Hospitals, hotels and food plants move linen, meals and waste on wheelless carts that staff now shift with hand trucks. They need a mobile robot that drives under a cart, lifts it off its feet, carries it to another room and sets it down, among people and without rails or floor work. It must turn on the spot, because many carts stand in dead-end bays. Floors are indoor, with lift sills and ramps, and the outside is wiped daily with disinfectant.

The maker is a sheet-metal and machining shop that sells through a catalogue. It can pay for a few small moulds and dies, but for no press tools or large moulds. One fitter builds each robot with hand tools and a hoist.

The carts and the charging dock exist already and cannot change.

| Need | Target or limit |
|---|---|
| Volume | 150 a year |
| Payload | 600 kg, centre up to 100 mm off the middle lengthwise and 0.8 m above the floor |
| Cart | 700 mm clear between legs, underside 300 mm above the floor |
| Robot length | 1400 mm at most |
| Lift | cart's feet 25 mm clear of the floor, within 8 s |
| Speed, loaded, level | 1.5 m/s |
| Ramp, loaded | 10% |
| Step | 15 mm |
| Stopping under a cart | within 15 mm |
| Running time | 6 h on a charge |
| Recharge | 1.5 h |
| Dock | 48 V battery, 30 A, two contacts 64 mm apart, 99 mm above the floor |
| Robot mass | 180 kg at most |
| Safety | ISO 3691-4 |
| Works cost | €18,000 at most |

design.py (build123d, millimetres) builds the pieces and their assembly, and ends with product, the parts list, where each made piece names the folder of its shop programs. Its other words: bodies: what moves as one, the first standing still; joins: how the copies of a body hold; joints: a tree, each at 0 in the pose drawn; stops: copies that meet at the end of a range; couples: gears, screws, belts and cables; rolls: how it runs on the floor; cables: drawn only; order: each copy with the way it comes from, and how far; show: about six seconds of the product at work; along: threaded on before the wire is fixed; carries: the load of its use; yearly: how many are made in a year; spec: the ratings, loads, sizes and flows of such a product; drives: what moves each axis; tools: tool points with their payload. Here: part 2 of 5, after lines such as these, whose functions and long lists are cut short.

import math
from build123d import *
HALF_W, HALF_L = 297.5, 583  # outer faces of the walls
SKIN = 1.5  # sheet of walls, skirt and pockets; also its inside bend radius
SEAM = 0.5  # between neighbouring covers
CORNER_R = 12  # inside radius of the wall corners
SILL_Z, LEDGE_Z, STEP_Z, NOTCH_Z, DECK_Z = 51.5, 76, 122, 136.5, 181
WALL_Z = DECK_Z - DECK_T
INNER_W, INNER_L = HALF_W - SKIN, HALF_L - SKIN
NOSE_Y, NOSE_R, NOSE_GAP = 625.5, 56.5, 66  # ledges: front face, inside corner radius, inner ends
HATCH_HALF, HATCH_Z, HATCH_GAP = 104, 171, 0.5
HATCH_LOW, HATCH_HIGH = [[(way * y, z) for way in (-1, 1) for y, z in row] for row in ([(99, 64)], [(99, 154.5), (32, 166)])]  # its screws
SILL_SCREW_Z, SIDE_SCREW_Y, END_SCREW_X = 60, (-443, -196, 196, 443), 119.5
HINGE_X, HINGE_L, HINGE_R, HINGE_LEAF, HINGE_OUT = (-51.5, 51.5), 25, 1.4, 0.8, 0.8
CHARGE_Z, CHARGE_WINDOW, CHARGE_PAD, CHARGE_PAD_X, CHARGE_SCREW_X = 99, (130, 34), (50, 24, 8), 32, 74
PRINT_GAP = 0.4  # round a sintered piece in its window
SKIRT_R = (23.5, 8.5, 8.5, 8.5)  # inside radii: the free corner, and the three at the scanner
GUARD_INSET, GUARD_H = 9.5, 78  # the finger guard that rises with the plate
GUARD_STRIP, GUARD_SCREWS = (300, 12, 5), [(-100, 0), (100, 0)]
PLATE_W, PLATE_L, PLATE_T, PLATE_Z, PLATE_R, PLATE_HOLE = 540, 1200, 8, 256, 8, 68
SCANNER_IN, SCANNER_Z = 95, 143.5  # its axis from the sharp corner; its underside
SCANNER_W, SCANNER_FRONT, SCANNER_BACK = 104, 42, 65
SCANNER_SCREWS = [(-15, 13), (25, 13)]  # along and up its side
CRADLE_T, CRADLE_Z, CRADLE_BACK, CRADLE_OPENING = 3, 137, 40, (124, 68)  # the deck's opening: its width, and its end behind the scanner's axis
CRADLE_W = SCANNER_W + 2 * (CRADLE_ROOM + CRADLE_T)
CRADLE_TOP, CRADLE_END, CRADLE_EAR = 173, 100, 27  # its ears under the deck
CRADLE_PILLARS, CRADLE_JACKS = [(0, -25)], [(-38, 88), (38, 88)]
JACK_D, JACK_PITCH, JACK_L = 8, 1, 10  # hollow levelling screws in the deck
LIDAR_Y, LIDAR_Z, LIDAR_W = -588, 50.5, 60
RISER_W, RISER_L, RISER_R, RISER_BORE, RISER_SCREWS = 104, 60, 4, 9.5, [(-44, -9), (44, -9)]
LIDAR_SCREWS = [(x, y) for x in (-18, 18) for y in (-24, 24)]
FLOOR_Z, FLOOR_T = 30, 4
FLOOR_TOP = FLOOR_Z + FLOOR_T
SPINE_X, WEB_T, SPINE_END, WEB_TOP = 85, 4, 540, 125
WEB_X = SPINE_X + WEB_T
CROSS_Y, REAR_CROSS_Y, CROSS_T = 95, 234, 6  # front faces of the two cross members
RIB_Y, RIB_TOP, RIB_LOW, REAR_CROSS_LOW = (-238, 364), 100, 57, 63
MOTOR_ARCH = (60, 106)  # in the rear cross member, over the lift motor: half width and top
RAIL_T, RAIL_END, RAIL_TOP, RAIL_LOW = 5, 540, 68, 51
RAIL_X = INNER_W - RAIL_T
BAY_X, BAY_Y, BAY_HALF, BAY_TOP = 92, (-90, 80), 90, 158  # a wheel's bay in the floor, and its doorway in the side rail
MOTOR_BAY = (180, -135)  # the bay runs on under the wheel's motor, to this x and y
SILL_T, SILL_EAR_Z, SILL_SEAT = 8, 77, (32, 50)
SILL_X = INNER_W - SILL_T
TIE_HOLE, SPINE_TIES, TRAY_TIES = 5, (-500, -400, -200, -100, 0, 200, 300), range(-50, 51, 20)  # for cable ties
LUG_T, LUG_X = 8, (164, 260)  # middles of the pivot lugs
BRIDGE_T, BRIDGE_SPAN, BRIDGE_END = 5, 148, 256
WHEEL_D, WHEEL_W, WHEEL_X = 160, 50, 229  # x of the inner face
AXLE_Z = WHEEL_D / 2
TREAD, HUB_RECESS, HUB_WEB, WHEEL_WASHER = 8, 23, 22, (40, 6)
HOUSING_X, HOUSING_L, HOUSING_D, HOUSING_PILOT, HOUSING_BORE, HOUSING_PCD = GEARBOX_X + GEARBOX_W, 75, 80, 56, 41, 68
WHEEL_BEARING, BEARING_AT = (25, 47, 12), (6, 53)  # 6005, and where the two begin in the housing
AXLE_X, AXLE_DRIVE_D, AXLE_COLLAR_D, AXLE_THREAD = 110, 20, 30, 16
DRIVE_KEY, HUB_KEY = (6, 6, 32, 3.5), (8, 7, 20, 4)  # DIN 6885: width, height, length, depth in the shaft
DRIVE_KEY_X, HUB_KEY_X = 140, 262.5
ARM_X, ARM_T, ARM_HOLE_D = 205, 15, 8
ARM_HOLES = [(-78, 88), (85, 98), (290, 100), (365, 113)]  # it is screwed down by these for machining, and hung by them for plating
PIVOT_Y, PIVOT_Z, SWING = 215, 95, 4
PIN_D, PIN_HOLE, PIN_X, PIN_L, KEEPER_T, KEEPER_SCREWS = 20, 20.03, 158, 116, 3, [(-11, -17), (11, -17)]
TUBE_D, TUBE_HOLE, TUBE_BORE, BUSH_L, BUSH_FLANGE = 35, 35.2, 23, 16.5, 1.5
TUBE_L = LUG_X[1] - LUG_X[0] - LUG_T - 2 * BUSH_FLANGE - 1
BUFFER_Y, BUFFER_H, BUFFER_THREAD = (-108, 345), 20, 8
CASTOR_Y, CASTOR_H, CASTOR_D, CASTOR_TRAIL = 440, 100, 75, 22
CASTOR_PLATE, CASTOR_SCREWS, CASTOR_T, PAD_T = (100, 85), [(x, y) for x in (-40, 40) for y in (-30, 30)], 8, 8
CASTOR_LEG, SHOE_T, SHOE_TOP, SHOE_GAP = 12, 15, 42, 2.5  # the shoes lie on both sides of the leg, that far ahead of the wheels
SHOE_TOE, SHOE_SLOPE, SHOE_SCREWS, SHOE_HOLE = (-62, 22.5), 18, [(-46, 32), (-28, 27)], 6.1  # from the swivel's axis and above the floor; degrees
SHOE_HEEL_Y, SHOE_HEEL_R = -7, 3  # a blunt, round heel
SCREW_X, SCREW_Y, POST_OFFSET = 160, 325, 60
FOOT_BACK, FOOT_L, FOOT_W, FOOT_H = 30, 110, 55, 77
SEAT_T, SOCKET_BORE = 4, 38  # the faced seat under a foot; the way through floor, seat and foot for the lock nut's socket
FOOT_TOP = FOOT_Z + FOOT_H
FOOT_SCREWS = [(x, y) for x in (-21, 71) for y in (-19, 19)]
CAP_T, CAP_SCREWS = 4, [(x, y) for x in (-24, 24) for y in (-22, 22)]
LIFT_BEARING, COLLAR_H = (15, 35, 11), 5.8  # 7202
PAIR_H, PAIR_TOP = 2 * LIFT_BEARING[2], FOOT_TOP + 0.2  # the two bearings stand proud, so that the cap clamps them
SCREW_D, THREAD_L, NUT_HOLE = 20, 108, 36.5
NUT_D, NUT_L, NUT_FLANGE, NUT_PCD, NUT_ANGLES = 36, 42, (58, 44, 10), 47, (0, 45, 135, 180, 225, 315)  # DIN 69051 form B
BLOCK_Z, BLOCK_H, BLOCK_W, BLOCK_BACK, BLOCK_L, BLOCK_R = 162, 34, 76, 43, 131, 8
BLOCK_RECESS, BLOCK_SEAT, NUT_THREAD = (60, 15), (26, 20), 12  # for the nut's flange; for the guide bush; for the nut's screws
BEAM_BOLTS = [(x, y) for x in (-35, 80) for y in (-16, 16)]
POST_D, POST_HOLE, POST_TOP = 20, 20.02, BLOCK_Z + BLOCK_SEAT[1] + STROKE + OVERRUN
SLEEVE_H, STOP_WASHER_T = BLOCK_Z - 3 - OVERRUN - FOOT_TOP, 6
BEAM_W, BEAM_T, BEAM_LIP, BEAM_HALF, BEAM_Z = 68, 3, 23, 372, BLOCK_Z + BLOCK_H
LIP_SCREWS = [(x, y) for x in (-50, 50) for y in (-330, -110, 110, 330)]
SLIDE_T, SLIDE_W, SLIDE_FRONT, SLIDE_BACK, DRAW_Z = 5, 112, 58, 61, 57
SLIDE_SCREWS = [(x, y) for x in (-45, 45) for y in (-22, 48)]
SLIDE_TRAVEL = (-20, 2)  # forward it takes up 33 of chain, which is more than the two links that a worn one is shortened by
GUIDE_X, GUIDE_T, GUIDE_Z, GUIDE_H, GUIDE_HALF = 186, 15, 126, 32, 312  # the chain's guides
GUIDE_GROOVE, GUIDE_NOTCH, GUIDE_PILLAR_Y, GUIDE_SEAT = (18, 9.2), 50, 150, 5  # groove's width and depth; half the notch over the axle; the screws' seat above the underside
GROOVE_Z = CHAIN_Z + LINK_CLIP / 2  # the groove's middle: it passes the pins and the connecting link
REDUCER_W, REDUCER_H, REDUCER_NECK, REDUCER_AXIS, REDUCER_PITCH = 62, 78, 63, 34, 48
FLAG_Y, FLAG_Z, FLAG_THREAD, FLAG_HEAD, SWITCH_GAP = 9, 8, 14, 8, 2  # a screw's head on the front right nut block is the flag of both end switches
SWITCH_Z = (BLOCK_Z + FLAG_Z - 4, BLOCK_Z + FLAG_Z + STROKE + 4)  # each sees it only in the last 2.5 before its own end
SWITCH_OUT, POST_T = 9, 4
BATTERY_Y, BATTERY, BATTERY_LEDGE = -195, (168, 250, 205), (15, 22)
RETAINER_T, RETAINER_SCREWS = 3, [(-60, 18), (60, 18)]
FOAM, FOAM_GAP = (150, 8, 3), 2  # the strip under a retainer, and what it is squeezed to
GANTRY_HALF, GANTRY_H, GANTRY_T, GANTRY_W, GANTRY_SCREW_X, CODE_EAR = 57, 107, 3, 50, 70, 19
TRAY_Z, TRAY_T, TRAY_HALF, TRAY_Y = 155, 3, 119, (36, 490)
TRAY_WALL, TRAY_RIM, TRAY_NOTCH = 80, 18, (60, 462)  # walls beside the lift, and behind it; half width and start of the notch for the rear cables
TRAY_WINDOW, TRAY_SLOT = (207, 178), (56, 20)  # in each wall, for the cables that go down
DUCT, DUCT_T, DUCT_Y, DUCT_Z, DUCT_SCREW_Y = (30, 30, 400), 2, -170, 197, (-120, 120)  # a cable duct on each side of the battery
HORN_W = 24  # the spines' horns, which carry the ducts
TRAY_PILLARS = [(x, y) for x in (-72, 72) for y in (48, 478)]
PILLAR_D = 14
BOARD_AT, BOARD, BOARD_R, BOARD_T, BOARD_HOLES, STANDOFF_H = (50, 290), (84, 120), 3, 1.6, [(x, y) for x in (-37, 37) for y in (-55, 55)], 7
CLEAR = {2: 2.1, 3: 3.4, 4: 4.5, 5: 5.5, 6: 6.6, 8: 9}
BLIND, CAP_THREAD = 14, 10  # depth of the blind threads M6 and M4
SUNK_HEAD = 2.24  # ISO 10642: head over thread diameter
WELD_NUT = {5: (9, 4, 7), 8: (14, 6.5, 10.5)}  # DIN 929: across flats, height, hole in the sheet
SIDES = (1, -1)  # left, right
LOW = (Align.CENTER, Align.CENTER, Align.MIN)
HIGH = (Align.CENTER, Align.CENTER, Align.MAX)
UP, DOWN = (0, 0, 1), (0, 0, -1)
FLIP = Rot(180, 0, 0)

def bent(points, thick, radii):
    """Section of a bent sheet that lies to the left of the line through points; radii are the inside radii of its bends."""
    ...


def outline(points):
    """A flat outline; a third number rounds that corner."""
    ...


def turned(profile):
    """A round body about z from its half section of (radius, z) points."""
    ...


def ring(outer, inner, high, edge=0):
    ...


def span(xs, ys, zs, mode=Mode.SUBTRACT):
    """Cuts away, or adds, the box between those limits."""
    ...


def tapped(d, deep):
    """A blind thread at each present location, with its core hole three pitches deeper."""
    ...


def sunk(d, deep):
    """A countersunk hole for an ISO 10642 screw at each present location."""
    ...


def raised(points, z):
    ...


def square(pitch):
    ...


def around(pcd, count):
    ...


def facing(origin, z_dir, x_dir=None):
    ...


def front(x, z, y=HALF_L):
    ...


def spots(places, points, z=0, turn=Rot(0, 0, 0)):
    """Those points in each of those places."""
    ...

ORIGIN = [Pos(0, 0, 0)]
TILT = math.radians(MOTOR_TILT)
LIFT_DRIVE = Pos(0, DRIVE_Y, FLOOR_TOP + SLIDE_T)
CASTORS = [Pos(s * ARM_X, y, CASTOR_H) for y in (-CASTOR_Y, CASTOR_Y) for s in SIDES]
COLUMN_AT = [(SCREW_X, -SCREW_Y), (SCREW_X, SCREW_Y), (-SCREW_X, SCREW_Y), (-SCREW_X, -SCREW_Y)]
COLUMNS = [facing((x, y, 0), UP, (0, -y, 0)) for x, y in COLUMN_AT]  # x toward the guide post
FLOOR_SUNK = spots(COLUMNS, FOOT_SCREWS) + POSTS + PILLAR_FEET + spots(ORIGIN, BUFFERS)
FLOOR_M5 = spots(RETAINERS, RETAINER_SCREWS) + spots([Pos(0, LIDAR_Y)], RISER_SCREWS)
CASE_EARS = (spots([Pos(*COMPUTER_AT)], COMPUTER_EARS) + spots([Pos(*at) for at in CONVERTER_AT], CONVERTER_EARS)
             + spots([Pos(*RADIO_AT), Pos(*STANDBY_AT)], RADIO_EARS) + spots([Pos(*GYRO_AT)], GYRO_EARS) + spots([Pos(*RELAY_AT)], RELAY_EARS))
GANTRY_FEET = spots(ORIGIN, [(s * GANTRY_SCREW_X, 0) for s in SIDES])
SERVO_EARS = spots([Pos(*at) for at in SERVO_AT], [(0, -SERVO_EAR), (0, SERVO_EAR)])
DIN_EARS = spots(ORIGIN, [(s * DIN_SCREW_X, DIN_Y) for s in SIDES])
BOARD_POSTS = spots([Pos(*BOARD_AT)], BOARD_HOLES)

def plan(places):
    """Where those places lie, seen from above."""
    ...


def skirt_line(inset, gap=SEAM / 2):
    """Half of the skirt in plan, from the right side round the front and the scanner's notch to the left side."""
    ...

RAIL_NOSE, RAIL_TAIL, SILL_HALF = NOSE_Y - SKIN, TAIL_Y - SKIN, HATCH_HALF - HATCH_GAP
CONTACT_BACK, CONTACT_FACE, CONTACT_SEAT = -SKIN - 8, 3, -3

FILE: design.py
CONTACT_SLEEVE_D, CONTACT_FLANGE = 12, (18, 1.5)


def make_contact_block():
    """Carries the two charging contacts in the rear wall."""
    with BuildPart() as block:
        with BuildSketch(Plane.XY.offset(-SKIN)):
            RectangleRounded(2 * CHARGE_SCREW_X + 18, CHARGE_WINDOW[1] + 10, 6)
        extrude(amount=CONTACT_BACK + SKIN)
        with BuildSketch(Plane.XY.offset(-SKIN)):
            RectangleRounded(CHARGE_WINDOW[0] - 2 * PRINT_GAP, CHARGE_WINDOW[1] - 2 * PRINT_GAP, 5 - PRINT_GAP)
        extrude(amount=CONTACT_FACE + SKIN)
        with BuildSketch(Plane.XY.offset(CONTACT_FACE)):
            with GridLocations(2 * CHARGE_PAD_X, 0, 2, 1):
                RectangleRounded(CHARGE_PAD[0] + 2 * PRINT_GAP, CHARGE_PAD[1] + 2 * PRINT_GAP, 3)
        extrude(amount=CONTACT_SEAT - CONTACT_FACE, mode=Mode.SUBTRACT)
        with GridLocations(2 * CHARGE_PAD_X, 0, 2, 1):
            Hole(CONTACT_SLEEVE_D / 2 + PRINT_GAP)
        with GridLocations(2 * CHARGE_SCREW_X, 0, 2, 1):
            Hole(6 / 2)  # heat-set inserts M5
    return block.part


def make_charge_contact():
    with BuildPart() as contact:
        with BuildSketch():
            RectangleRounded(*CHARGE_PAD[:2], 3)
            Circle(6 / 2, mode=Mode.SUBTRACT)
        extrude(amount=CHARGE_PAD[2])
    return contact.part


def make_contact_sleeve():
    """Takes the screw's force and the current from the cable's terminal to the contact, so that neither passes through nylon."""
    bore, r, rim, long = CLEAR[6] / 2, CONTACT_SLEEVE_D / 2, CONTACT_FLANGE[0] / 2, CONTACT_SEAT - CONTACT_BACK
    with BuildPart() as sleeve:
        add(turned([(bore, -CONTACT_FLANGE[1]), (rim, -CONTACT_FLANGE[1]), (rim, 0), (r, 0), (r, long - 0.3), (r - 0.3, long), (bore, long)]))
    return sleeve.part


def make_scanner_cradle():
    """Its front lies on a pillar. Each ear is clamped to the foot of a hollow jack screw in the deck: these set pitch and roll from above, and without the clamping screws it slides out over the corner."""
    half, top, ear = CRADLE_W / 2, CRADLE_TOP - CRADLE_Z, CRADLE_W / 2 - CRADLE_EAR
    line = [(-ear, top), (-half, top), (-half, 0), (half, 0), (half, top), (ear, top)]
    nose, relief = -SCANNER_FRONT - 1, 2 * CRADLE_T + 0.5
    flank_line = [(nose, 0), (CRADLE_BACK, 0), (CRADLE_BACK, relief), (CRADLE_END, top / 2), (CRADLE_END, top), (CRADLE_OPENING[1], top), (CRADLE_OPENING[1], top - relief), (nose, top - relief)]
    with BuildPart() as cradle:
        extrude(Plane.XZ.offset(-nose) * bent(line, CRADLE_T, CRADLE_T), CRADLE_END - nose, (0, 1, 0))
        extrude(Plane.YZ * outline(flank_line), CRADLE_W, both=True, mode=Mode.INTERSECT)
        with Locations(CRADLE_JACKS):
            Hole(5.4 / 2)  # clinch nuts M4
        with BuildSketch(Plane.YZ):
            with Locations([(y, z + SCANNER_Z - CRADLE_Z) for y, z in SCANNER_SCREWS]):
                Circle(CLEAR[5] / 2)
        extrude(amount=CRADLE_W, both=True, mode=Mode.SUBTRACT)
    return cradle.part


def make_lidar_riser():
    """Carries the lidar and leads its heat into the floor plate."""
    with BuildPart() as riser:
        Box(RISER_W, RISER_L, LIDAR_Z - FLOOR_TOP, align=LOW)
        fillet(riser.edges().filter_by(Axis.Z), RISER_R)
        with Locations(RISER_SCREWS):
            Hole(CLEAR[5] / 2)
        with Locations(spots(ORIGIN, LIDAR_SCREWS, 0, FLIP)):
            CounterBoreHole(CLEAR[3] / 2, 3, RISER_BORE, LIDAR_Z)
    return riser.part


# ================================================================ frame
def make_floor_plate():
    with BuildPart() as floor:
        with BuildSketch():
            add(outline([(-INNER_W, -RAIL_NOSE, NOSE_R), (INNER_W, -RAIL_NOSE, NOSE_R), (INNER_W, RAIL_TAIL, CORNER_R), (-INNER_W, RAIL_TAIL, CORNER_R)]))
            with Locations([(s * HALF_W, sum(BAY_Y) / 2) for s in SIDES]):  # wheels and their gearboxes
                RectangleRounded(2 * (HALF_W - BAY_X), BAY_Y[1] - BAY_Y[0], 10, mode=Mode.SUBTRACT)
            with Locations([(s * (BAY_X + MOTOR_BAY[0]) / 2, MOTOR_BAY[1]) for s in SIDES]):
                RectangleRounded(MOTOR_BAY[0] - BAY_X, -MOTOR_BAY[1], 10, align=(Align.CENTER, Align.MIN), mode=Mode.SUBTRACT)
            with Locations(plan(CASTORS)):
                Circle(BRIDGE_SPAN / 2 - 1, mode=Mode.SUBTRACT)
            with Locations(COLUMN_AT):
                Circle(SOCKET_BORE / 2, mode=Mode.SUBTRACT)
            Circle(25, mode=Mode.SUBTRACT)  # the floor camera looks through here
            with Locations((0, BATTERY_Y)):  # air for the battery
                RectangleRounded(110, 210, 20, mode=Mode.SUBTRACT)
            with Locations((0, 320)):  # air for the lift motor
                RectangleRounded(110, 110, 20, mode=Mode.SUBTRACT)
            with Locations([(x, y + sum(SLIDE_TRAVEL) / 2) for x, y in plan(spots([LIFT_DRIVE], SLIDE_SCREWS))]):  # the chain is tightened from below
                SlotCenterToCenter(SLIDE_TRAVEL[1] - SLIDE_TRAVEL[0], CLEAR[5], rotation=90, mode=Mode.SUBTRACT)
            with Locations((0, CROSS_Y - 7)):  # for a spanner on the draw screw
                SlotOverall(60, 12, mode=Mode.SUBTRACT)
            with Locations(plan(FLOOR_M5)):
                Circle(5 / 2, mode=Mode.SUBTRACT)
            with Locations(plan(CASE_EARS + GANTRY_FEET)):
                Circle(4 / 2, mode=Mode.SUBTRACT)
        extrude(amount=FLOOR_T)
        with Locations(spots(ORIGIN, plan(FLOOR_SUNK), 0, FLIP)):
            sunk(6, FLOOR_T)
    return floor.part


def make_foot_seat(thick=SEAT_T):
    """Welded to the floor along its sides. All four are then faced in one cut, so that the lift's columns stand parallel."""
    with BuildPart() as seat:
        with BuildSketch():
            with Locations((FOOT_L / 2 - FOOT_BACK, 0)):
                RectangleRounded(FOOT_L, FOOT_W, 3)
            Circle(SOCKET_BORE / 2, mode=Mode.SUBTRACT)
            with Locations(FOOT_SCREWS):
                Circle(CLEAR[6] / 2, mode=Mode.SUBTRACT)
            with Locations((POST_OFFSET, 0)):  # the guide post passes through as the foot's dowel
                Circle(POST_HOLE / 2, mode=Mode.SUBTRACT)
        extrude(amount=thick)
    return seat.part


LAP_Z, LAP_PLAY = (FLOOR_TOP + WEB_TOP) / 2, 0.4  # spines and cross members are halved into each other here, and welded all round
DUCT_SCREW_Z = DUCT_Z + DUCT[1] / 2


def make_spine():
    """It is slotted from below, so that its upper edge, which the load stretches, stays whole."""
    horns = [point for y in DUCT_SCREW_Y[::-1] for point in [(DUCT_Y + y + way * HORN_W / 2, z, r) for way, z, r in
                                                             ((1, WEB_TOP, 10), (1, DUCT_Z + DUCT[1], 5), (-1, DUCT_Z + DUCT[1], 5), (-1, WEB_TOP, 10))]]
    with BuildPart() as spine:
        with BuildSketch():
            add(outline([(-SPINE_END, FLOOR_TOP), (SPINE_END, FLOOR_TOP), (SPINE_END, RAIL_TOP, 5), (RIB_Y[1], WEB_TOP, 20), *horns, (-SPINE_END + 15, WEB_TOP, 5), (-SPINE_END, WEB_TOP - 15, 5)]))
            with Locations([(y + CROSS_T / 2, LAP_Z / 2) for y in (CROSS_Y, REAR_CROSS_Y)]):
                SlotCenterToCenter(LAP_Z, CROSS_T + LAP_PLAY, rotation=90, mode=Mode.SUBTRACT)
            with Locations([(y, LAP_Z) for y in (-440, -300, -160, -20, 168, 305)]):
                SlotOverall(85, 40, mode=Mode.SUBTRACT)
            with Locations([(y, WEB_TOP - 8) for y in SPINE_TIES]):
                Circle(TIE_HOLE / 2, mode=Mode.SUBTRACT)
            with Locations([(DUCT_Y + y, DUCT_SCREW_Z) for y in DUCT_SCREW_Y]):
                Circle(4 / 2, mode=Mode.SUBTRACT)
        extrude(amount=WEB_T / 2, both=True)
    return spine.part


def web_edge(end, low=RIB_LOW):
    """A cross web's upper edge from its outer end to the inner pivot lug: it dips under the rocker arm."""
    return [(end, FLOOR_TOP), (end, RIB_LOW), (ARM_X + 28, RAIL_TOP + 12, 5), (ARM_X + 12, low, 5), (ARM_X - 12, low, 5), (LUG_X[0] + 8, RIB_TOP - 15, 10)]


def cross_web(end, low):
    """The outline of a cross member, with the slots for the spines."""
    edge = web_edge(end, low) + [(WEB_X + 36, RIB_TOP, 10), (WEB_X + 10, WEB_TOP, 10)]
    with BuildSketch() as web:
        add(outline(edge + [(-x, *rest) for x, *rest in edge[::-1]]))
        with Locations([(s * (SPINE_X + WEB_T / 2), WEB_TOP) for s in SIDES]):
            SlotCenterToCenter(2 * (WEB_TOP - LAP_Z), WEB_T + LAP_PLAY, rotation=90, mode=Mode.SUBTRACT)
    return web.sketch


def make_cross_member():
    with BuildPart() as member:
        with BuildSketch():
            add(cross_web(SILL_X - RAIL_T, RIB_LOW))
            with Locations((0, DRAW_Z)):
                Circle(CLEAR[6] / 2, mode=Mode.SUBTRACT)
            with Locations((0, LAP_Z + 12)):
                SlotOverall(120, 30, mode=Mode.SUBTRACT)
        extrude(amount=CROSS_T / 2, both=True)
    return member.part


def make_rear_cross_member():
    """Takes most of the pivots' load."""
    with BuildPart() as member:
        with BuildSketch():
            add(cross_web(RAIL_X, REAR_CROSS_LOW))
            RectangleRounded(2 * MOTOR_ARCH[0], 2 * MOTOR_ARCH[1], 15, mode=Mode.SUBTRACT)
        extrude(amount=CROSS_T / 2, both=True)
    return member.part


def make_rib():
    with BuildPart() as rib:
        extrude(outline(web_edge(RAIL_X) + [(WEB_X, RIB_TOP), (WEB_X, FLOOR_TOP)]), WEB_T / 2, both=True)
    return rib.part


def make_pivot_lug():
    start, end, top = CROSS_Y + CROSS_T, REAR_CROSS_Y, PIVOT_Z + 24
    with BuildPart() as lug:
        with BuildSketch():
            add(outline([(start, FLOOR_TOP), (end, FLOOR_TOP), (end, top, 12), (PIVOT_Y - 18, top, 12), (PIVOT_Y - 55, RAIL_TOP + 2, 20), (start, RIB_LOW)]))
            with Locations((PIVOT_Y, PIVOT_Z)):
                Circle(PIN_HOLE / 2, mode=Mode.SUBTRACT)  # reamed in line after welding
                with Locations(KEEPER_SCREWS):
                    Circle(5 / 2, mode=Mode.SUBTRACT)
        extrude(amount=LUG_T / 2, both=True)
    return lug.part


def make_castor_bridge():
    """Stands over a front castor, welded to the spine and the floor; z = 0 is the castor's seat, +x outboard."""
    half, foot = BRIDGE_SPAN / 2, FLOOR_TOP - CASTOR_H
    with BuildPart() as bridge:
        extrude(Plane.YZ.offset(WEB_X - ARM_X) * bent([(-half, foot), (-half, 0), (half, 0), (half, foot)], BRIDGE_T, 8), BRIDGE_END - WEB_X, (1, 0, 0))
        with Locations(CASTOR_SCREWS):
            Hole(WELD_NUT[8][2] / 2)
        with BuildSketch():
            with Locations((-78, 0)):
                SlotOverall(90, 40, rotation=90)
        extrude(amount=BRIDGE_T, mode=Mode.SUBTRACT)
    return bridge.part


STRIP_LEAD_Y, SILL_LEAD_Y, STRIP_LEAD_Z, STRIP_LEAD_HOLE = (-150, 285), -84, 42, 6.5  # the bumper strips' leads pass side rail and sill here


def make_side_rail():
    """Its arch backs the hatch, and the wheel comes out through it."""
    arch, top = HATCH_HALF + 10, WALL_Z - 2
    with BuildPart() as rail:
        with BuildSketch():
            add(outline([(-RAIL_END, FLOOR_TOP), (RAIL_END, FLOOR_TOP), (RAIL_END, RAIL_TOP, 5), (arch, RAIL_TOP, 20), (arch, top, 8), (-arch, top, 8), (-arch, RAIL_TOP, 20), (-RAIL_END, RAIL_TOP, 5)]))
            RectangleRounded(2 * BAY_HALF, 2 * BAY_TOP, 10, mode=Mode.SUBTRACT)
            RectangleRounded(2 * HATCH_HALF, 2 * (SILL_EAR_Z + HATCH_GAP), 3, mode=Mode.SUBTRACT)
            with Locations((0, AXLE_Z)):
                Circle(WHEEL_D / 2 + 3, mode=Mode.SUBTRACT)
            with Locations(HATCH_HIGH + [(y, SILL_SCREW_Z) for y in SIDE_SCREW_Y]):
                Circle(5 / 2, mode=Mode.SUBTRACT)
            with Locations([(y, STRIP_LEAD_Z) for y in STRIP_LEAD_Y]):
                Circle(STRIP_LEAD_HOLE / 2, mode=Mode.SUBTRACT)
        extrude(amount=RAIL_T / 2, both=True)
    return rail.part


def make_sill():
    """Carries a length of bumper across the wheel's doorway. The hatch's lower screws clamp it; with them out and its strip unplugged, it comes away."""
    end, tongue, top = SILL_HALF, BAY_Y[1] - 2, SILL_Z - SEAM
    half = [(tongue, FLOOR_Z), (tongue, FLOOR_TOP), (end, FLOOR_TOP), (end, SILL_EAR_Z, 3), (BAY_HALF - 2, SILL_EAR_Z, 3), (BAY_HALF - 2, top, 5)]
    with BuildPart() as sill:
        with BuildSketch():
            add(outline(half + [(-y, *rest) for y, *rest in half[::-1]]))
            with Locations([(y + math.copysign(5, y), z) for y, z in HATCH_LOW]):
                SlotCenterToCenter(10, SILL_T, mode=Mode.SUBTRACT)
            with Locations((SILL_LEAD_Y, STRIP_LEAD_Z)):
                Circle(STRIP_LEAD_HOLE / 2, mode=Mode.SUBTRACT)
        extrude(amount=SILL_T / 2, both=True)
    return sill.part


def make_sill_seat():
    """Welded to the floor behind each end of the sill."""
    with BuildPart() as seat:
        with BuildSketch():
            with Locations((BAY_HALF + 1, FLOOR_TOP)):
                Rectangle(*SILL_SEAT, align=(Align.MIN, Align.MIN))
            with Locations(HATCH_LOW[1]):
                Circle(5 / 2, mode=Mode.SUBTRACT)
        extrude(amount=RAIL_T / 2, both=True)
    return seat.part


def end_rail(nose, radius):
    """Low, to clear the corner lights, with an ear for each screw of the shell."""
    line = [(-INNER_W, -RAIL_END), (-INNER_W, -nose), (INNER_W, -nose), (INNER_W, -RAIL_END)]
    with BuildPart() as rail:
        extrude(Plane.XY.offset(FLOOR_TOP) * bent(line, RAIL_T, radius - RAIL_T), RAIL_LOW - FLOOR_TOP, UP)
        with BuildSketch(Plane.XZ.offset(nose)):
            with Locations([(s * END_SCREW_X, SILL_SCREW_Z) for s in SIDES]):
                with Locations((0, -5)):
                    RectangleRounded(30, 26, 5)
                Circle(5 / 2, mode=Mode.SUBTRACT)
        extrude(amount=-RAIL_T)
    return rail.part


def make_front_rail():
    return end_rail(RAIL_NOSE, NOSE_R)


def make_rear_rail():
    return end_rail(RAIL_TAIL, CORNER_R)


def make_switch_post():
    """Stands on the right castor bridge, and holds the lift's two end switches ahead of a nut block."""
    with BuildPart() as post:
        with BuildSketch():
            add(outline([(-20, CASTOR_H + BRIDGE_T), (20, CASTOR_H + BRIDGE_T), (11, SWITCH_Z[1] + 13, 5), (-11, SWITCH_Z[1] + 13, 5)]))
            with Locations([(0, z) for z in SWITCH_Z]):  # the switches are set in these slots
                SlotCenterToCenter(6, 8.4, rotation=90, mode=Mode.SUBTRACT)
        extrude(amount=POST_T)
    return post.part


# ================================================================ rockers and wheels
def buffer_face(y):
    """The two ends of the arm's face that lies flat on the buffer at y when the rocker has swung that way."""
    turn = math.radians(SWING if y > PIVOT_Y else -SWING)
    ends = [(y + u - PIVOT_Y, FLOOR_TOP + BUFFER_H - PIVOT_Z) for u in (-12, 12)]
    return [(PIVOT_Y + u * math.cos(turn) - v * math.sin(turn), PIVOT_Z + u * math.sin(turn) + v * math.cos(turn)) for u, v in ends]


def housing_holes():
    return [(-u * math.cos(TILT) - v * math.sin(TILT), AXLE_Z + u * math.sin(TILT) - v * math.cos(TILT)) for u, v in around(HOUSING_PCD, 6)]


def make_rocker_arm():
    """Nose on the front buffer, wheel, pivot, heel on the rear buffer, and a tail that lies on the castor pad."""
    seat = CASTOR_H + PAD_T
    under = [*buffer_face(BUFFER_Y[0]), (-60, 70, 20), (-20, 35, 30), (26, 35, 30), (78, 68, 30), (REAR_CROSS_Y + 20, 68), *buffer_face(BUFFER_Y[1]), (385, seat, 10), (CASTOR_Y + 15, seat)]
    over = [(CASTOR_Y + 15, seat + 8), (385, 137, 40), (322, 125, 40), (-25, 125, 40), (under[0][0], 96, 6)]
    with BuildPart() as arm:
        with BuildSketch():
            add(outline(under + over))
            with Locations((0, AXLE_Z)):
                Circle(HOUSING_PILOT / 2, mode=Mode.SUBTRACT)
            with Locations(housing_holes()):
                Circle(CLEAR[6] / 2, mode=Mode.SUBTRACT)
            with Locations(ARM_HOLES):
                Circle(ARM_HOLE_D / 2, mode=Mode.SUBTRACT)
            with Locations((PIVOT_Y, PIVOT_Z)):
                Circle(TUBE_HOLE / 2, mode=Mode.SUBTRACT)
        extrude(amount=ARM_T / 2, both=True)
    return arm.part


def make_pivot_tube():
    with BuildPart() as tube:
        add(ring(TUBE_D, TUBE_BORE, TUBE_L, 0.8))  # H7 for ISO 3547 bushes
    return tube.part


def make_castor_pad():
    with BuildPart() as pad:
        with BuildSketch():
            RectangleRounded(CASTOR_PLATE[0] + 4, CASTOR_PLATE[1], 8)
            with Locations(CASTOR_SCREWS):
                Circle(8 / 2, mode=Mode.SUBTRACT)
        extrude(amount=PAD_T)
    return pad.part


def make_climbing_shoe():
    """Slides up a step of 20 ahead of the castor's wheels, and leaves them 6 to climb. Its heel carries the castor until they meet the edge."""
    toe_y, toe_z = SHOE_TOE
    heel = (SHOE_HEEL_Y, toe_z - (SHOE_HEEL_Y - toe_y) * math.tan(math.radians(SHOE_SLOPE)), SHOE_HEEL_R)
    with BuildPart() as shoe:
        with BuildSketch():
            add(outline([(toe_y, toe_z, 2), heel, (SHOE_HEEL_Y, SHOE_TOP), (toe_y, SHOE_TOP, 10)]))
            with Locations((CASTOR_TRAIL, CASTOR_D / 2)):
                Circle(CASTOR_D / 2 + SHOE_GAP, mode=Mode.SUBTRACT)
            with Locations(SHOE_SCREWS):
                Circle(SHOE_HOLE / 2, mode=Mode.SUBTRACT)
        extrude(amount=SHOE_T / 2, both=True)
    return shoe.part


KEEPER_X = LUG_X[1] + LUG_T / 2
PIN_SLOT_AT, PIN_SLOT, PIN_FLAT = KEEPER_X - PIN_X - 0.5, 4, 7  # the keeper's slot: its start, its width, and its floor from the axis


def make_pivot_pin():
    with BuildPart() as pin:
        Cylinder(PIN_D / 2, PIN_L, align=LOW)
        chamfer(pin.edges().filter_by(GeomType.CIRCLE), 1)
        span((-PIN_D, PIN_D), (-PIN_D, -PIN_FLAT), (PIN_SLOT_AT, PIN_SLOT_AT + PIN_SLOT))
    return pin.part


def make_keeper():
    with BuildPart() as keeper:
        with BuildSketch():
            with Locations((0, -PIN_FLAT - 0.2)):
                RectangleRounded(36, 19, 2, align=(Align.CENTER, Align.MAX))
            with Locations(KEEPER_SCREWS):
                Circle(CLEAR[5] / 2, mode=Mode.SUBTRACT)
        extrude(amount=KEEPER_T)
    return keeper.part


FLANGE_L = ARM_X - ARM_T / 2 - HOUSING_X
BEARING_END = BEARING_AT[1] + WHEEL_BEARING[2]
BORE_GROOVE, SHAFT_GROOVE = (49.5, 1.85), (23.9, 1.3)  # DIN 472 for 47, DIN 471 for 25


def make_bearing_housing():
    """Its flange lies between the arm and the gearbox; both bearings and the seal share one bore."""
    seat, pilot, groove = WHEEL_BEARING[1] / 2, HOUSING_PILOT / 2 - 0.02, BORE_GROOVE[0] / 2
    with BuildPart() as housing:
        add(turned([(HOUSING_BORE / 2 + 0.5, 0), (HOUSING_D / 2 - 0.5, 0), (HOUSING_D / 2, 0.5), (HOUSING_D / 2, FLANGE_L - 0.5), (HOUSING_D / 2 - 0.5, FLANGE_L), (pilot, FLANGE_L),
                    (pilot, HOUSING_L - 1), (pilot - 1, HOUSING_L), (seat + 0.8, HOUSING_L), (seat, HOUSING_L - 0.8),
                    (seat, BEARING_END + BORE_GROOVE[1]), (groove, BEARING_END + BORE_GROOVE[1]), (groove, BEARING_END), (seat, BEARING_END),
                    (seat, BEARING_AT[0]), (HOUSING_BORE / 2, BEARING_AT[0]), (HOUSING_BORE / 2, 0.5)]))
        with PolarLocations(HOUSING_PCD / 2, 6):
            Hole(CLEAR[6] / 2)
    return housing.part


def make_bearing_spacer():
    with BuildPart() as spacer:
        add(ring(WHEEL_BEARING[1] - 0.2, HOUSING_BORE, BEARING_AT[1] - BEARING_AT[0] - WHEEL_BEARING[2], 0.5))
    return spacer.part


HUB_X = WHEEL_X + HUB_RECESS  # the hub's web begins at the axle's collar
AXLE_L = HUB_X + HUB_WEB - 0.5 - AXLE_X
AXLE_CLIP = HOUSING_X + BEARING_AT[0] - AXLE_X  # the circlip's groove ends at the inner bearing


def key_seat(key, z, shaft_d):
    """Cuts the round-ended seat of a parallel key into the +x side of a shaft."""
    with BuildSketch(Plane(origin=(shaft_d / 2 - key[3], 0, z), x_dir=(0, 0, 1), z_dir=(1, 0, 0))) as seat:
        SlotOverall(key[2], key[0])
    extrude(seat.sketch, shaft_d, mode=Mode.SUBTRACT)


def make_axle():
    """k6 in the bearings, a slip fit in the gearbox and the wheel."""
    drive, seat, wheel, collar, groove = AXLE_DRIVE_D / 2 - 0.01, WHEEL_BEARING[0] / 2 + 0.005, WHEEL_BEARING[0] / 2 - 0.01, AXLE_COLLAR_D / 2, SHAFT_GROOVE[0] / 2
    step, bearing, hub = HOUSING_X + 1.5 - AXLE_X, HOUSING_X + BEARING_END - AXLE_X, HUB_X - AXLE_X
    with BuildPart() as axle:
        add(turned([(0, 0), (drive - 1, 0), (drive, 1), (drive, step), (seat - 0.5, step), (seat, step + 0.5),
                    (seat, AXLE_CLIP - SHAFT_GROOVE[1]), (groove, AXLE_CLIP - SHAFT_GROOVE[1]), (groove, AXLE_CLIP), (seat, AXLE_CLIP),
                    (seat, bearing), (collar - 0.8, bearing), (collar, bearing + 0.8), (collar, hub), (wheel, hub), (wheel, AXLE_L - 0.8), (wheel - 0.8, AXLE_L), (0, AXLE_L)]))
        key_seat(DRIVE_KEY, DRIVE_KEY_X - AXLE_X, AXLE_DRIVE_D)
        key_seat(HUB_KEY, HUB_KEY_X - AXLE_X, WHEEL_BEARING[0])
        with Locations((0, 0, AXLE_L)):
            tapped(8, AXLE_THREAD)
    return axle.part


HUB_D, HUB_RIM, HUB_HOLES, HUB_KEYWAY = WHEEL_D - 2 * TREAD, 5, (90, 25), 15.8  # holes: circle and size; the keyway's floor from the axis
HUB_GROOVE, HUB_GROOVE_AT = (6, 2), (8, 36)  # width and depth; the tyre runs into them


def rim_line():
    """Where hub and tyre meet, from the inner face to the outer."""
    (wide, deep), r = HUB_GROOVE, HUB_D / 2
    return [(r, 0), *[point for z in HUB_GROOVE_AT for point in ((r, z), (r - deep, z), (r - deep, z + wide), (r, z + wide))], (r, WHEEL_W)]


def make_wheel_hub():
    """The rim is grooved against side thrust and knurled against torque, then blasted and primed for the tyre."""
    inner, bore, face = HUB_D / 2 - HUB_RIM, WHEEL_BEARING[0] / 2, HUB_RECESS + HUB_WEB
    with BuildPart() as hub:
        add(turned([(inner, 0), *rim_line(), (inner, WHEEL_W), (inner, face), (bore + 0.5, face), (bore, face - 0.5), (bore, HUB_RECESS + 0.8), (bore + 0.8, HUB_RECESS), (inner, HUB_RECESS)]))
        with PolarLocations(HUB_HOLES[0] / 2, 6, 30):
            Hole(HUB_HOLES[1] / 2)
        span((0, HUB_KEYWAY), (-HUB_KEY[0] / 2, HUB_KEY[0] / 2), (0, WHEEL_W))  # DIN 6885
    return hub.part


def make_tyre():
    with BuildPart() as tyre:
        add(turned([(WHEEL_D / 2 - 0.4, 0, 3), (WHEEL_D / 2, WHEEL_W / 2), (WHEEL_D / 2 - 0.4, WHEEL_W, 3), *rim_line()[::-1]]))  # crowned, for draft
    return tyre.part


def make_wheel_washer():
    with BuildPart() as washer:
        Cylinder(WHEEL_WASHER[0] / 2, WHEEL_WASHER[1], align=LOW)
        with Locations((0, 0, WHEEL_WASHER[1])):
            sunk(8, WHEEL_WASHER[1])
    return washer.part


# ================================================================ lift
FOOT_BORE, FOOT_SHOULDER = 28, 3  # the shoulder under the bearings
FOOT_SEAT = FOOT_TOP - PAIR_TOP + PAIR_H


def make_lift_foot():
    with BuildPart() as foot:
        with Locations((FOOT_L / 2 - FOOT_BACK, 0)):
            Box(FOOT_L, FOOT_W, FOOT_H, align=LOW)
        with Locations((0, 0, FOOT_H)):
            CounterBoreHole(FOOT_BORE / 2, LIFT_BEARING[1] / 2, FOOT_SEAT)  # H7 for two 7202
        Cylinder(SOCKET_BORE / 2, FOOT_H - FOOT_SEAT - FOOT_SHOULDER, align=LOW, mode=Mode.SUBTRACT)
        with Locations((POST_OFFSET, 0)):
            Hole(POST_HOLE / 2)
        chamfer(foot.edges().filter_by(GeomType.CIRCLE).group_by(Axis.Z)[-1], 0.5)
        with Locations(raised(CAP_SCREWS, FOOT_H)):
            tapped(4, CAP_THREAD)
        with Locations(spots(ORIGIN, FOOT_SCREWS, 0, FLIP)):
            tapped(6, BLIND)
    return foot.part


def make_bearing_cap():
    with BuildPart() as cap:
        with BuildSketch():
            RectangleRounded(2 * FOOT_BACK + 1, FOOT_W + 2, 4)
            Circle(FOOT_BORE / 2 + 1, mode=Mode.SUBTRACT)
            with Locations(CAP_SCREWS):
                Circle(CLEAR[4] / 2, mode=Mode.SUBTRACT)
        extrude(amount=CAP_T)
    return cap.part


def make_bearing_collar():
    with BuildPart() as collar:
        add(ring(21, LIFT_BEARING[0] + 0.1, COLLAR_H, 0.4))
    return collar.part


def make_guide_post():
    with BuildPart() as post:
        Cylinder(POST_D / 2, POST_TOP - FLOOR_TOP, align=LOW)
        chamfer(post.edges().filter_by(GeomType.CIRCLE), 1)
        with Locations(FLIP, Pos(0, 0, POST_TOP - FLOOR_TOP)):
            tapped(6, BLIND)
    return post.part


def make_stop_sleeve():
    with BuildPart() as sleeve:
        add(ring(27, POST_D + 0.3, SLEEVE_H, 0.5))
    return sleeve.part


def make_end_washer():
    with BuildPart() as washer:
        add(ring(28, CLEAR[6], CAP_T))
    return washer.part


def make_stop_washer():
    with BuildPart() as washer:
        add(ring(STOP_BORE - 2, CLEAR[6], STOP_WASHER_T))
    return washer.part


NUT_SCREWS = [(NUT_PCD / 2 * math.cos(a), NUT_PCD / 2 * math.sin(a)) for a in map(math.radians, NUT_ANGLES)]
STOP_BORE = 30  # the stop washer runs in it
FLAG_PLACE = facing((-BLOCK_BACK, FLAG_Y, FLAG_Z), (-1, 0, 0))

def make_nut_block():
    with BuildPart() as block:
        with BuildSketch():
            with Locations((BLOCK_L / 2 - BLOCK_BACK, 0)):
                RectangleRounded(BLOCK_L, BLOCK_W, BLOCK_R)
        extrude(amount=BLOCK_H)
        with Locations((0, 0, BLOCK_H)):
            CounterBoreHole(NUT_HOLE / 2, BLOCK_RECESS[0] / 2, BLOCK_RECESS[1])
        with Locations((POST_OFFSET, 0, BLOCK_H)):
            CounterBoreHole(BLOCK_SEAT[0] / 2, STOP_BORE / 2, BLOCK_H - BLOCK_SEAT[1])  # H7 for an ISO 2795 bush
        chamfer(block.edges().filter_by(GeomType.CIRCLE).group_by(Axis.Z)[0].filter_by(lambda edge: edge.is_closed), 0.6)
        with Locations(raised(NUT_SCREWS, BLOCK_H - BLOCK_RECESS[1])):
            tapped(6, NUT_THREAD)
        with Locations(raised(BEAM_BOLTS, BLOCK_H)):
            tapped(6, BLIND)
        with Locations(FLAG_PLACE):
            tapped(8, FLAG_THREAD)
    return block.part


def make_lift_beam():
    half, high = BEAM_W / 2, PLATE_Z - BEAM_Z
    line = [(-half - BEAM_LIP, high - BEAM_T), (-half, high - BEAM_T), (-half, 0), (half, 0), (half, high - BEAM_T), (half + BEAM_LIP, high - BEAM_T)]
    columns = [Pos(-SCREW_X, 0) * column for column in COLUMNS[:2]]
    with BuildPart() as beam:
        extrude(Plane.XZ * bent(line, BEAM_T, BEAM_T), BEAM_HALF, both=True)
        with Locations(plan(spots(columns, [(0, 0), (POST_OFFSET, 0)]))):
            Hole(STOP_BORE / 2 + 1)
        with Locations(plan(spots(columns, BEAM_BOLTS))):
            Hole(CLEAR[6] / 2 + 0.2)
        with Locations(LIP_SCREWS):
            Hole(WELD_NUT[5][2] / 2)
    return beam.part


def make_guard():
    with BuildPart() as guard:
        extrude(bent(skirt_line(GUARD_INSET, 0), SKIN, SKIRT_R), GUARD_H, DOWN)
    return guard.part


def make_guard_strip():
    """Welded inside the guard's upper edge, and screwed to the plate."""
    with BuildPart() as strip:
        Box(*GUARD_STRIP, align=HIGH)
        with Locations(GUARD_SCREWS):
            Hole(5 / 2)
    return strip.part


def chain_guide_blank():
    """x runs along the robot, y is up from the floor."""
    with BuildPart() as blank:
        with BuildSketch():
            with Locations((0, GUIDE_Z + GUIDE_H / 2)):
                RectangleRounded(2 * GUIDE_HALF, GUIDE_H, 3)
            with Locations((0, GROOVE_Z - GUIDE_GROOVE[0] / 2 + 3)):  # the axle's housing rises into this notch
                RectangleRounded(2 * GUIDE_NOTCH, GUIDE_H, 5, align=(Align.CENTER, Align.MAX), mode=Mode.SUBTRACT)
        extrude(amount=GUIDE_T / 2, both=True)
    return blank.part


GUIDE_SCREWS, GUIDE_COUNTERBORE = [(way * GUIDE_PILLAR_Y, GUIDE_Z + GUIDE_H, 0) for way in (-1, 1)], 8


def make_chain_guide():
    """Carries a long run of the chain from sprocket to sprocket, keeps it in the teeth, and covers it."""
    wide, deep = GUIDE_GROOVE
    with BuildPart() as guide:
        add(chain_guide_blank())
        span((-GUIDE_HALF, GUIDE_HALF), (GROOVE_Z - wide / 2, GROOVE_Z + wide / 2), (-GUIDE_T / 2, deep - GUIDE_T / 2))
        with Locations([facing(at, (0, 1, 0)) for at in GUIDE_SCREWS]):
            CounterBoreHole(CLEAR[4] / 2, GUIDE_COUNTERBORE / 2, GUIDE_H - GUIDE_SEAT, GUIDE_H)
    return guide.part


def make_gearmotor_slide():
    """The draw screw pulls on its upturned lug to tighten the chain."""
    root = -29
    with BuildPart() as slide:
        with BuildSketch():
            with Locations((0, (SLIDE_BACK - 34) / 2)):
                RectangleRounded(SLIDE_W, SLIDE_BACK + 34, 5)
            with Locations(SLIDE_SCREWS):
                Circle(5 / 2, mode=Mode.SUBTRACT)
        extrude(amount=SLIDE_T)
        extrude(Plane.YZ * bent([(-SLIDE_FRONT, DRAW_Z - FLOOR_TOP + 14), (-SLIDE_FRONT, 0), (root, 0)], SLIDE_T, 6), 15, both=True)
        with Locations(front(0, DRAW_Z - FLOOR_TOP, SLIDE_FRONT)):
            Hole(5 / 2, SLIDE_T)
        with Locations(spots(ORIGIN, square(REDUCER_PITCH), 0, FLIP)):
            sunk(5, SLIDE_T)
    return slide.part


# ================================================================ mounts of the electrics
def pillar(top, upper_thread=None, upper_edge=0.5):
    """Stands on the floor, on a screw M6."""
    with BuildPart() as post:
        Cylinder(PILLAR_D / 2, top - FLOOR_TOP, align=LOW)
        for end, edge in ((0, 0.5), (-1, upper_edge)):
            chamfer(post.edges().filter_by(GeomType.CIRCLE).sort_by(Axis.Z)[end], edge)
        with Locations(FLIP):
            tapped(6, BLIND)
        if upper_thread:
            with Locations((0, 0, top - FLOOR_TOP)):
                tapped(upper_thread, BLIND)
    return post.part


def make_scanner_pillar():
    """The cradle tilts on its small top."""
    return pillar(CRADLE_Z, upper_edge=4)


def make_tray_pillar():
    return pillar(TRAY_Z, 6)


def make_guide_pillar():
    return pillar(GUIDE_Z, 4)


DUCT_ACCESS = 9  # for the screw's head and the key


def make_cable_duct():
    """A channel that lies along z and is open toward +y; its wall toward -x is screwed to the spine's horns."""
    wide, high, long = DUCT
    with BuildPart() as duct:
        with BuildSketch():
            Rectangle(wide, high, align=(Align.CENTER, Align.MIN))
            with Locations((0, DUCT_T)):
                Rectangle(wide - 2 * DUCT_T, high, align=(Align.CENTER, Align.MIN), mode=Mode.SUBTRACT)
        extrude(amount=long / 2, both=True)
        for side, d in ((-1, CLEAR[4]), (1, DUCT_ACCESS)):
            with Locations([facing((side * wide / 2, high / 2, z), (side, 0, 0)) for z in DUCT_SCREW_Y]):
                Hole(d / 2, DUCT_T)
    return duct.part


def make_battery_retainer():
    """Hooks over the ledge at one end of the battery, and presses on it through a strip of foam."""
    lip, high = BATTERY_LEDGE[0], BATTERY_LEDGE[1] + FOAM_GAP
    line = [(1 - lip, high), (1, high), (1, 0), (28, 0)]
    with BuildPart() as retainer:
        extrude(Plane.YZ * bent(line, RETAINER_T, RETAINER_T), SPINE_X - 8, both=True)
        with Locations(RETAINER_SCREWS):
            Hole(CLEAR[5] / 2 + 0.25)
    return retainer.part


CODE_SCREWS = [(-CODE_EAR, 0), (CODE_EAR, 0)]


def make_camera_gantry():
    """Carries the load camera on top and the floor camera below, both on the robot's axis."""
    inner, top = GANTRY_HALF - GANTRY_T, GANTRY_H - GANTRY_T
    line = [(-GANTRY_SCREW_X - 9, 0), (-inner, 0), (-inner, top), (inner, top), (inner, 0), (GANTRY_SCREW_X + 9, 0)]
    with BuildPart() as gantry:
        extrude(Plane.XZ * bent(line, GANTRY_T, GANTRY_T), GANTRY_W / 2, both=True)
        with Locations(plan(GANTRY_FEET)):
            Hole(CLEAR[4] / 2)
        with PolarLocations(CODE_EAR, 4):
            Hole(3 / 2)
    return gantry.part


def make_electronics_tray():
    """Its walls keep the cables from the lift's beams and nut blocks, its floor from the chain."""
    line = [(-TRAY_HALF, TRAY_WALL), (-TRAY_HALF, 0), (TRAY_HALF, 0), (TRAY_HALF, TRAY_WALL)]
    start, end = TRAY_Y
    with BuildPart() as tray:
        extrude(Plane.XZ.offset(-start) * bent(line, TRAY_T, TRAY_T), end - start, (0, 1, 0))
        with BuildSketch(Plane.YZ):
            add(outline([(BEAM_HALF, TRAY_RIM, 10), (end + 10, TRAY_RIM), (end + 10, TRAY_WALL + 10), (BEAM_HALF, TRAY_WALL + 10)]))
            with Locations((TRAY_WINDOW[0], TRAY_WINDOW[1] - TRAY_Z)):
                SlotOverall(*TRAY_SLOT)
        extrude(amount=TRAY_HALF, both=True, mode=Mode.SUBTRACT)
        with Locations(TRAY_PILLARS):
            Hole(CLEAR[6] / 2)
        with Locations(plan(SERVO_EARS + DIN_EARS)):
            Hole(5.4 / 2)  # clinch nuts M4
        with Locations(plan(BOARD_POSTS)):
            Hole(4.2 / 2)  # clinch standoffs M3
        with BuildSketch():
            with Locations((0, end)):
                RectangleRounded(2 * TRAY_NOTCH[0], 2 * (end - TRAY_NOTCH[1]), 6)
            with Locations([(x, start + 8) for x in TRAY_TIES] + [(s * (TRAY_HALF - 16), y) for s in SIDES for y in range(start + 20, end, 70)]):
                Circle(TIE_HOLE / 2)
        extrude(amount=TRAY_T, mode=Mode.SUBTRACT)
    return tray.part


def make_interface_board():
    """Switches the lights and line lasers, reads the lift's end switches, and speaks CAN."""
    with BuildPart() as board:
        with BuildSketch():
            RectangleRounded(*BOARD, BOARD_R)
            with Locations(BOARD_HOLES):
                Circle(3.2 / 2, mode=Mode.SUBTRACT)
        extrude(amount=BOARD_T)
    return board.part


# ================================================================ bought parts, drawn simply
def screw(d, length, head, key, key_deep):
    """head is the half section above the bearing face."""
    with BuildPart() as body:
        add(turned([(0, -length), (0.4 * d, -length), (d / 2, 0.1 * d - length), *head, (0, head[-1][1])]))
        with BuildSketch(Plane.XY.offset(head[-1][1])):
            RegularPolygon(key / 2, 6, major_radius=False)
        extrude(amount=-key_deep, mode=Mode.SUBTRACT)
    return body.part


def cap_screw(d, length):
    r, key = {3: (2.75, 2.5), 4: (3.5, 3), 5: (4.25, 4), 6: (5, 5), 8: (6.5, 6)}[d]
    return screw(d, length, [(d / 2, 0), (r, 0), (r, 0.9 * d), (r - 0.1 * d, d)], key, 0.55 * d)


def button_screw(d, length):
    r, key = {3: (2.85, 2), 4: (3.8, 2.5), 5: (4.75, 3), 6: (5.25, 4)}[d]
    return screw(d, length, [(d / 2, 0), (r, 0), (r, 0.08 * d), (0.9 * r, 0.22 * d), (0.7 * r, 0.42 * d), (0.48 * r, 0.55 * d)], key, 0.35 * d)


def sunk_screw(d, length):
    return screw(d, length, [(d / 2, (1 - SUNK_HEAD) * d / 2), (SUNK_HEAD * d / 2, 0)], {4: 2.5, 5: 3, 6: 4, 8: 5}[d], 0.38 * d)


def make_jack_screw():
    with BuildPart() as jack:
        add(ring(JACK_D, CLEAR[4], JACK_L, 0.3))
        with Locations((0, 0, JACK_L)):
            Box(JACK_D, 1.2, 1.5, align=HIGH, mode=Mode.SUBTRACT)
    return jack.part


def hex_nut(d, flats, high):
    with BuildPart() as nut:
        with BuildSketch():
            RegularPolygon(flats / 2, 6, major_radius=False)
            Circle(d / 2, mode=Mode.SUBTRACT)
        extrude(amount=high)
    return nut.part


def hex_screw(d, length, flats, high):
    with BuildPart() as body:
        add(hex_nut(d, flats, high))
        add(turned([(0, -length), (0.4 * d, -length), (d / 2, 0.1 * d - length), (d / 2, high), (0, high)]))
    return body.part


def make_shoe_nut():
    with BuildPart() as nut:
        add(hex_nut(6, 10, 5.2))
        add(ring(9, 6, 7))
    return nut.part


def weld_nut(d):
    """Its spigot lies below z = 0."""
    flats, high, hole = WELD_NUT[d]
    with BuildPart() as nut:
        add(hex_nut(d, flats, high))
        add(Pos(0, 0, -0.7) * ring(hole - 0.2, d, 0.7))
    return nut.part


def make_clinch_nut():
    return turned([(2, -0.9), (2.7, -0.9), (2.7, 0), (3.95, 0), (3.95, 2), (2, 2)])


def make_weld_stud():
    return turned([(0, 0), (2.25, 0), (2.25, 0.8), (1.5, 0.8), (1.5, 8), (0, 8)])


def make_rivet():
    grip = SKIN + HINGE_LEAF
    return turned([(0, 1.2), (1.1, 0.9), (1.75, 0), (1, 0), (1, -grip), (1.75, -grip), (1.1, -grip - 0.9), (0, -grip - 1.2)])


def parallel_key(key, shaft_d):
    """As it lies in the +x side of its shaft."""
    with BuildPart() as body:
        with BuildSketch(Plane(origin=(shaft_d / 2 - key[3], 0, 0), x_dir=(0, 0, 1), z_dir=(1, 0, 0))):
            SlotOverall(key[2], key[0])
        extrude(amount=key[1])
    return body.part


def circlip(outer, inner, thick):
    with BuildPart() as clip:
        add(ring(outer, inner, thick))
        span((-2, 2), (0, outer), (0, thick))
    return clip.part


def bearing_rings(size):
    bore, outer, wide = size
    middle = bore + 0.32 * (outer - bore)
    return ring(middle, bore, wide), ring(outer, middle + 0.1, wide)


def flanged_bush(bore, outer, long, flange, thick):
    """Its flange lies below z = 0."""
    return turned([(bore / 2, -thick), (flange / 2, -thick), (flange / 2, 0), (outer / 2, 0), (outer / 2, long - thick - 0.5), (outer / 2 - 0.3, long - thick), (bore / 2, long - thick)])


def make_shaft_seal():
    return turned([(15, 1.5), (17, 1.5), (17, 5), (21.5, 5), (21.5, 0), (23.5, 0), (23.5, 7), (16, 7), (15, 3)])


def make_buffer():
    return turned([(0, BUFFER_THREAD), (3, BUFFER_THREAD), (3, 0), (10, 0), (10, BUFFER_H, 1.5), (0, BUFFER_H)])


def make_foam_strip():
    with BuildPart() as strip:
        Box(*FOAM, align=HIGH)
    return strip.part


def make_tray_grommet():
    """The outer face of the tray's wall lies at z = 0."""
    long, wide = TRAY_SLOT
    with BuildPart() as grommet:
        for z, more, high in ((-1.5, 3, 1.5), (0, 0, TRAY_T), (TRAY_T, 3, 1.5)):
            with BuildSketch(Plane.XY.offset(z)):
                SlotOverall(long + more, wide + more)
                SlotOverall(long - 3, wide - 3, mode=Mode.SUBTRACT)
            extrude(amount=high)
    return grommet.part


TERMINAL_PALM, TERMINAL_END, TERMINAL_TUBE = 1.7, 18, 5.5


def make_ring_terminal():
    """The stud lies along z, the wire leaves along +x."""
    with BuildPart() as terminal:
        extrude(outline([(-5, -5, 4.9), (5, -5), (11, -2), (11, 2), (5, 5), (-5, 5, 4.9)]), TERMINAL_PALM)
        with Locations(facing((TERMINAL_END, 0, TERMINAL_TUBE / 2 + 0.1), (1, 0, 0))):
            Cylinder(TERMINAL_TUBE / 2, 8, align=HIGH)
        Hole(6.4 / 2)
    return terminal.part


# Servo motors: flange, pilot, bolt circle, screw, shaft, shaft length, key width, rotor, and lengths of stator, brake and encoder.
WHEEL_SERVO = (80, 70, 90, 6, 19, 30, 6, 46, 100, 35, 17)
LIFT_SERVO = (60, 50, 70, 5, 14, 26, 5, 34, 82, 33, 20)
MOTOR_FLANGE = 8
GLAND_BACK, GLAND_UP = 18, 9  # the cables leave toward the flange
WHEEL_GLAND_X, LIFT_GLAND_X = (-6, 8, -19, 19), (0, 13, -13)  # power, encoder, brake, and the encoder's safe signal


def motor_holes(servo):
    return square(servo[2] / math.sqrt(2))


def motor_barrel(servo, start, end):
    """A square barrel whose corners are relieved for the flange screws."""
    with BuildPart() as barrel:
        with BuildSketch(Plane.XY.offset(-start)):
            Rectangle(servo[0], servo[0])
            Rectangle(servo[2] - 2 * servo[3], servo[2] - 2 * servo[3], rotation=45, mode=Mode.INTERSECT)
        extrude(amount=start - end)
    return barrel.part


def motor_stator(servo):
    """The flange's face lies at z = 0, the shaft points along +z, the cable box lies toward +y."""
    flange, pilot, _, bolt, shaft, _, _, rotor, long, _, _ = servo
    with BuildPart() as stator:
        with BuildSketch():
            RectangleRounded(flange, flange, 6)
            with Locations(motor_holes(servo)):
                Circle(CLEAR[bolt] / 2, mode=Mode.SUBTRACT)
        extrude(amount=-MOTOR_FLANGE)
        add(motor_barrel(servo, MOTOR_FLANGE, long))
        Cylinder(pilot / 2 - 0.02, 3, align=LOW)
        span((-flange / 4 - 5, flange / 4 + 5), (flange / 2 - 8, flange / 2 + 2 * GLAND_UP), (-GLAND_BACK - 30, -GLAND_BACK), Mode.ADD)
        Hole(shaft / 2 + 0.03)
        with Locations((0, 0, -14)):
            Cylinder(rotor / 2 + 0.5, long - 22, align=HIGH, mode=Mode.SUBTRACT)
    return stator.part


def motor_rotor(servo):
    _, _, _, _, shaft, out, key, rotor, long, brake, _ = servo
    r, tail = shaft / 2, -long - brake - 8
    with BuildPart() as body:
        add(turned([(0, out), (r - 0.5, out), (r, out - 0.5), (r, -14.1), (rotor / 2, -14.1), (rotor / 2, 8.1 - long), (r, 8.1 - long), (r, tail), (0, tail)]))
        span((0, r + 0.4 * key), (-key / 2, key / 2), (7, out - 2), Mode.ADD)  # DIN 6885 key
    return body.part


def motor_brake(servo):
    with BuildPart() as brake:
        add(motor_barrel(servo, servo[8], servo[8] + servo[9]))
        Hole(servo[4] / 2 + 0.2)
    return brake.part


def motor_encoder(servo):
    with BuildPart() as encoder:
        with Locations((0, 0, -servo[8] - servo[9])):
            Cylinder(0.42 * servo[0], servo[10], align=HIGH)
            Cylinder(servo[4] / 2 + 0.5, 9, align=HIGH, mode=Mode.SUBTRACT)
        fillet(encoder.edges().group_by(Axis.Z)[0], 3)
    return encoder.part


def motor_seat(servo, deep):
    """The room that a gearbox gives the motor's pilot, its screws and its own input shaft; z = 0 is the motor's flange."""
    with BuildPart() as room:
        Cylinder(servo[1] / 2, 4, align=LOW)
        Cylinder(servo[4] / 2 + 5.03, deep + 0.1, align=LOW)
        with Locations((0, 0, 13)):  # seat of its bearing
            Cylinder(servo[4] / 2 + 9.03, 8.1)
        with Locations(motor_holes(servo)):
            Cylinder(servo[3] / 2, 15, align=LOW)
    return room.part


def gear_input(servo, deep):
    """A gearbox's keyed input sleeve with its pinion."""
    r, key = servo[4] / 2, servo[6]
    with BuildPart() as sleeve:
        add(turned([(r, 5), (r + 5, 5), (r + 5, 9), (r + 9, 9), (r + 9, 17), (r + 5, 17), (r + 5, deep - 4), (r + 1, deep), (0, deep), (0, servo[5] + 1), (r, servo[5] + 1)]))
        span((0, r + 0.4 * key + 0.3), (-key / 2, key / 2), (0, servo[5] + 1))
    return sleeve.part


WHEEL_INPUT, CROWN_D, CROWN_W = 44, 64, 12  # the input reaches to the crown wheel
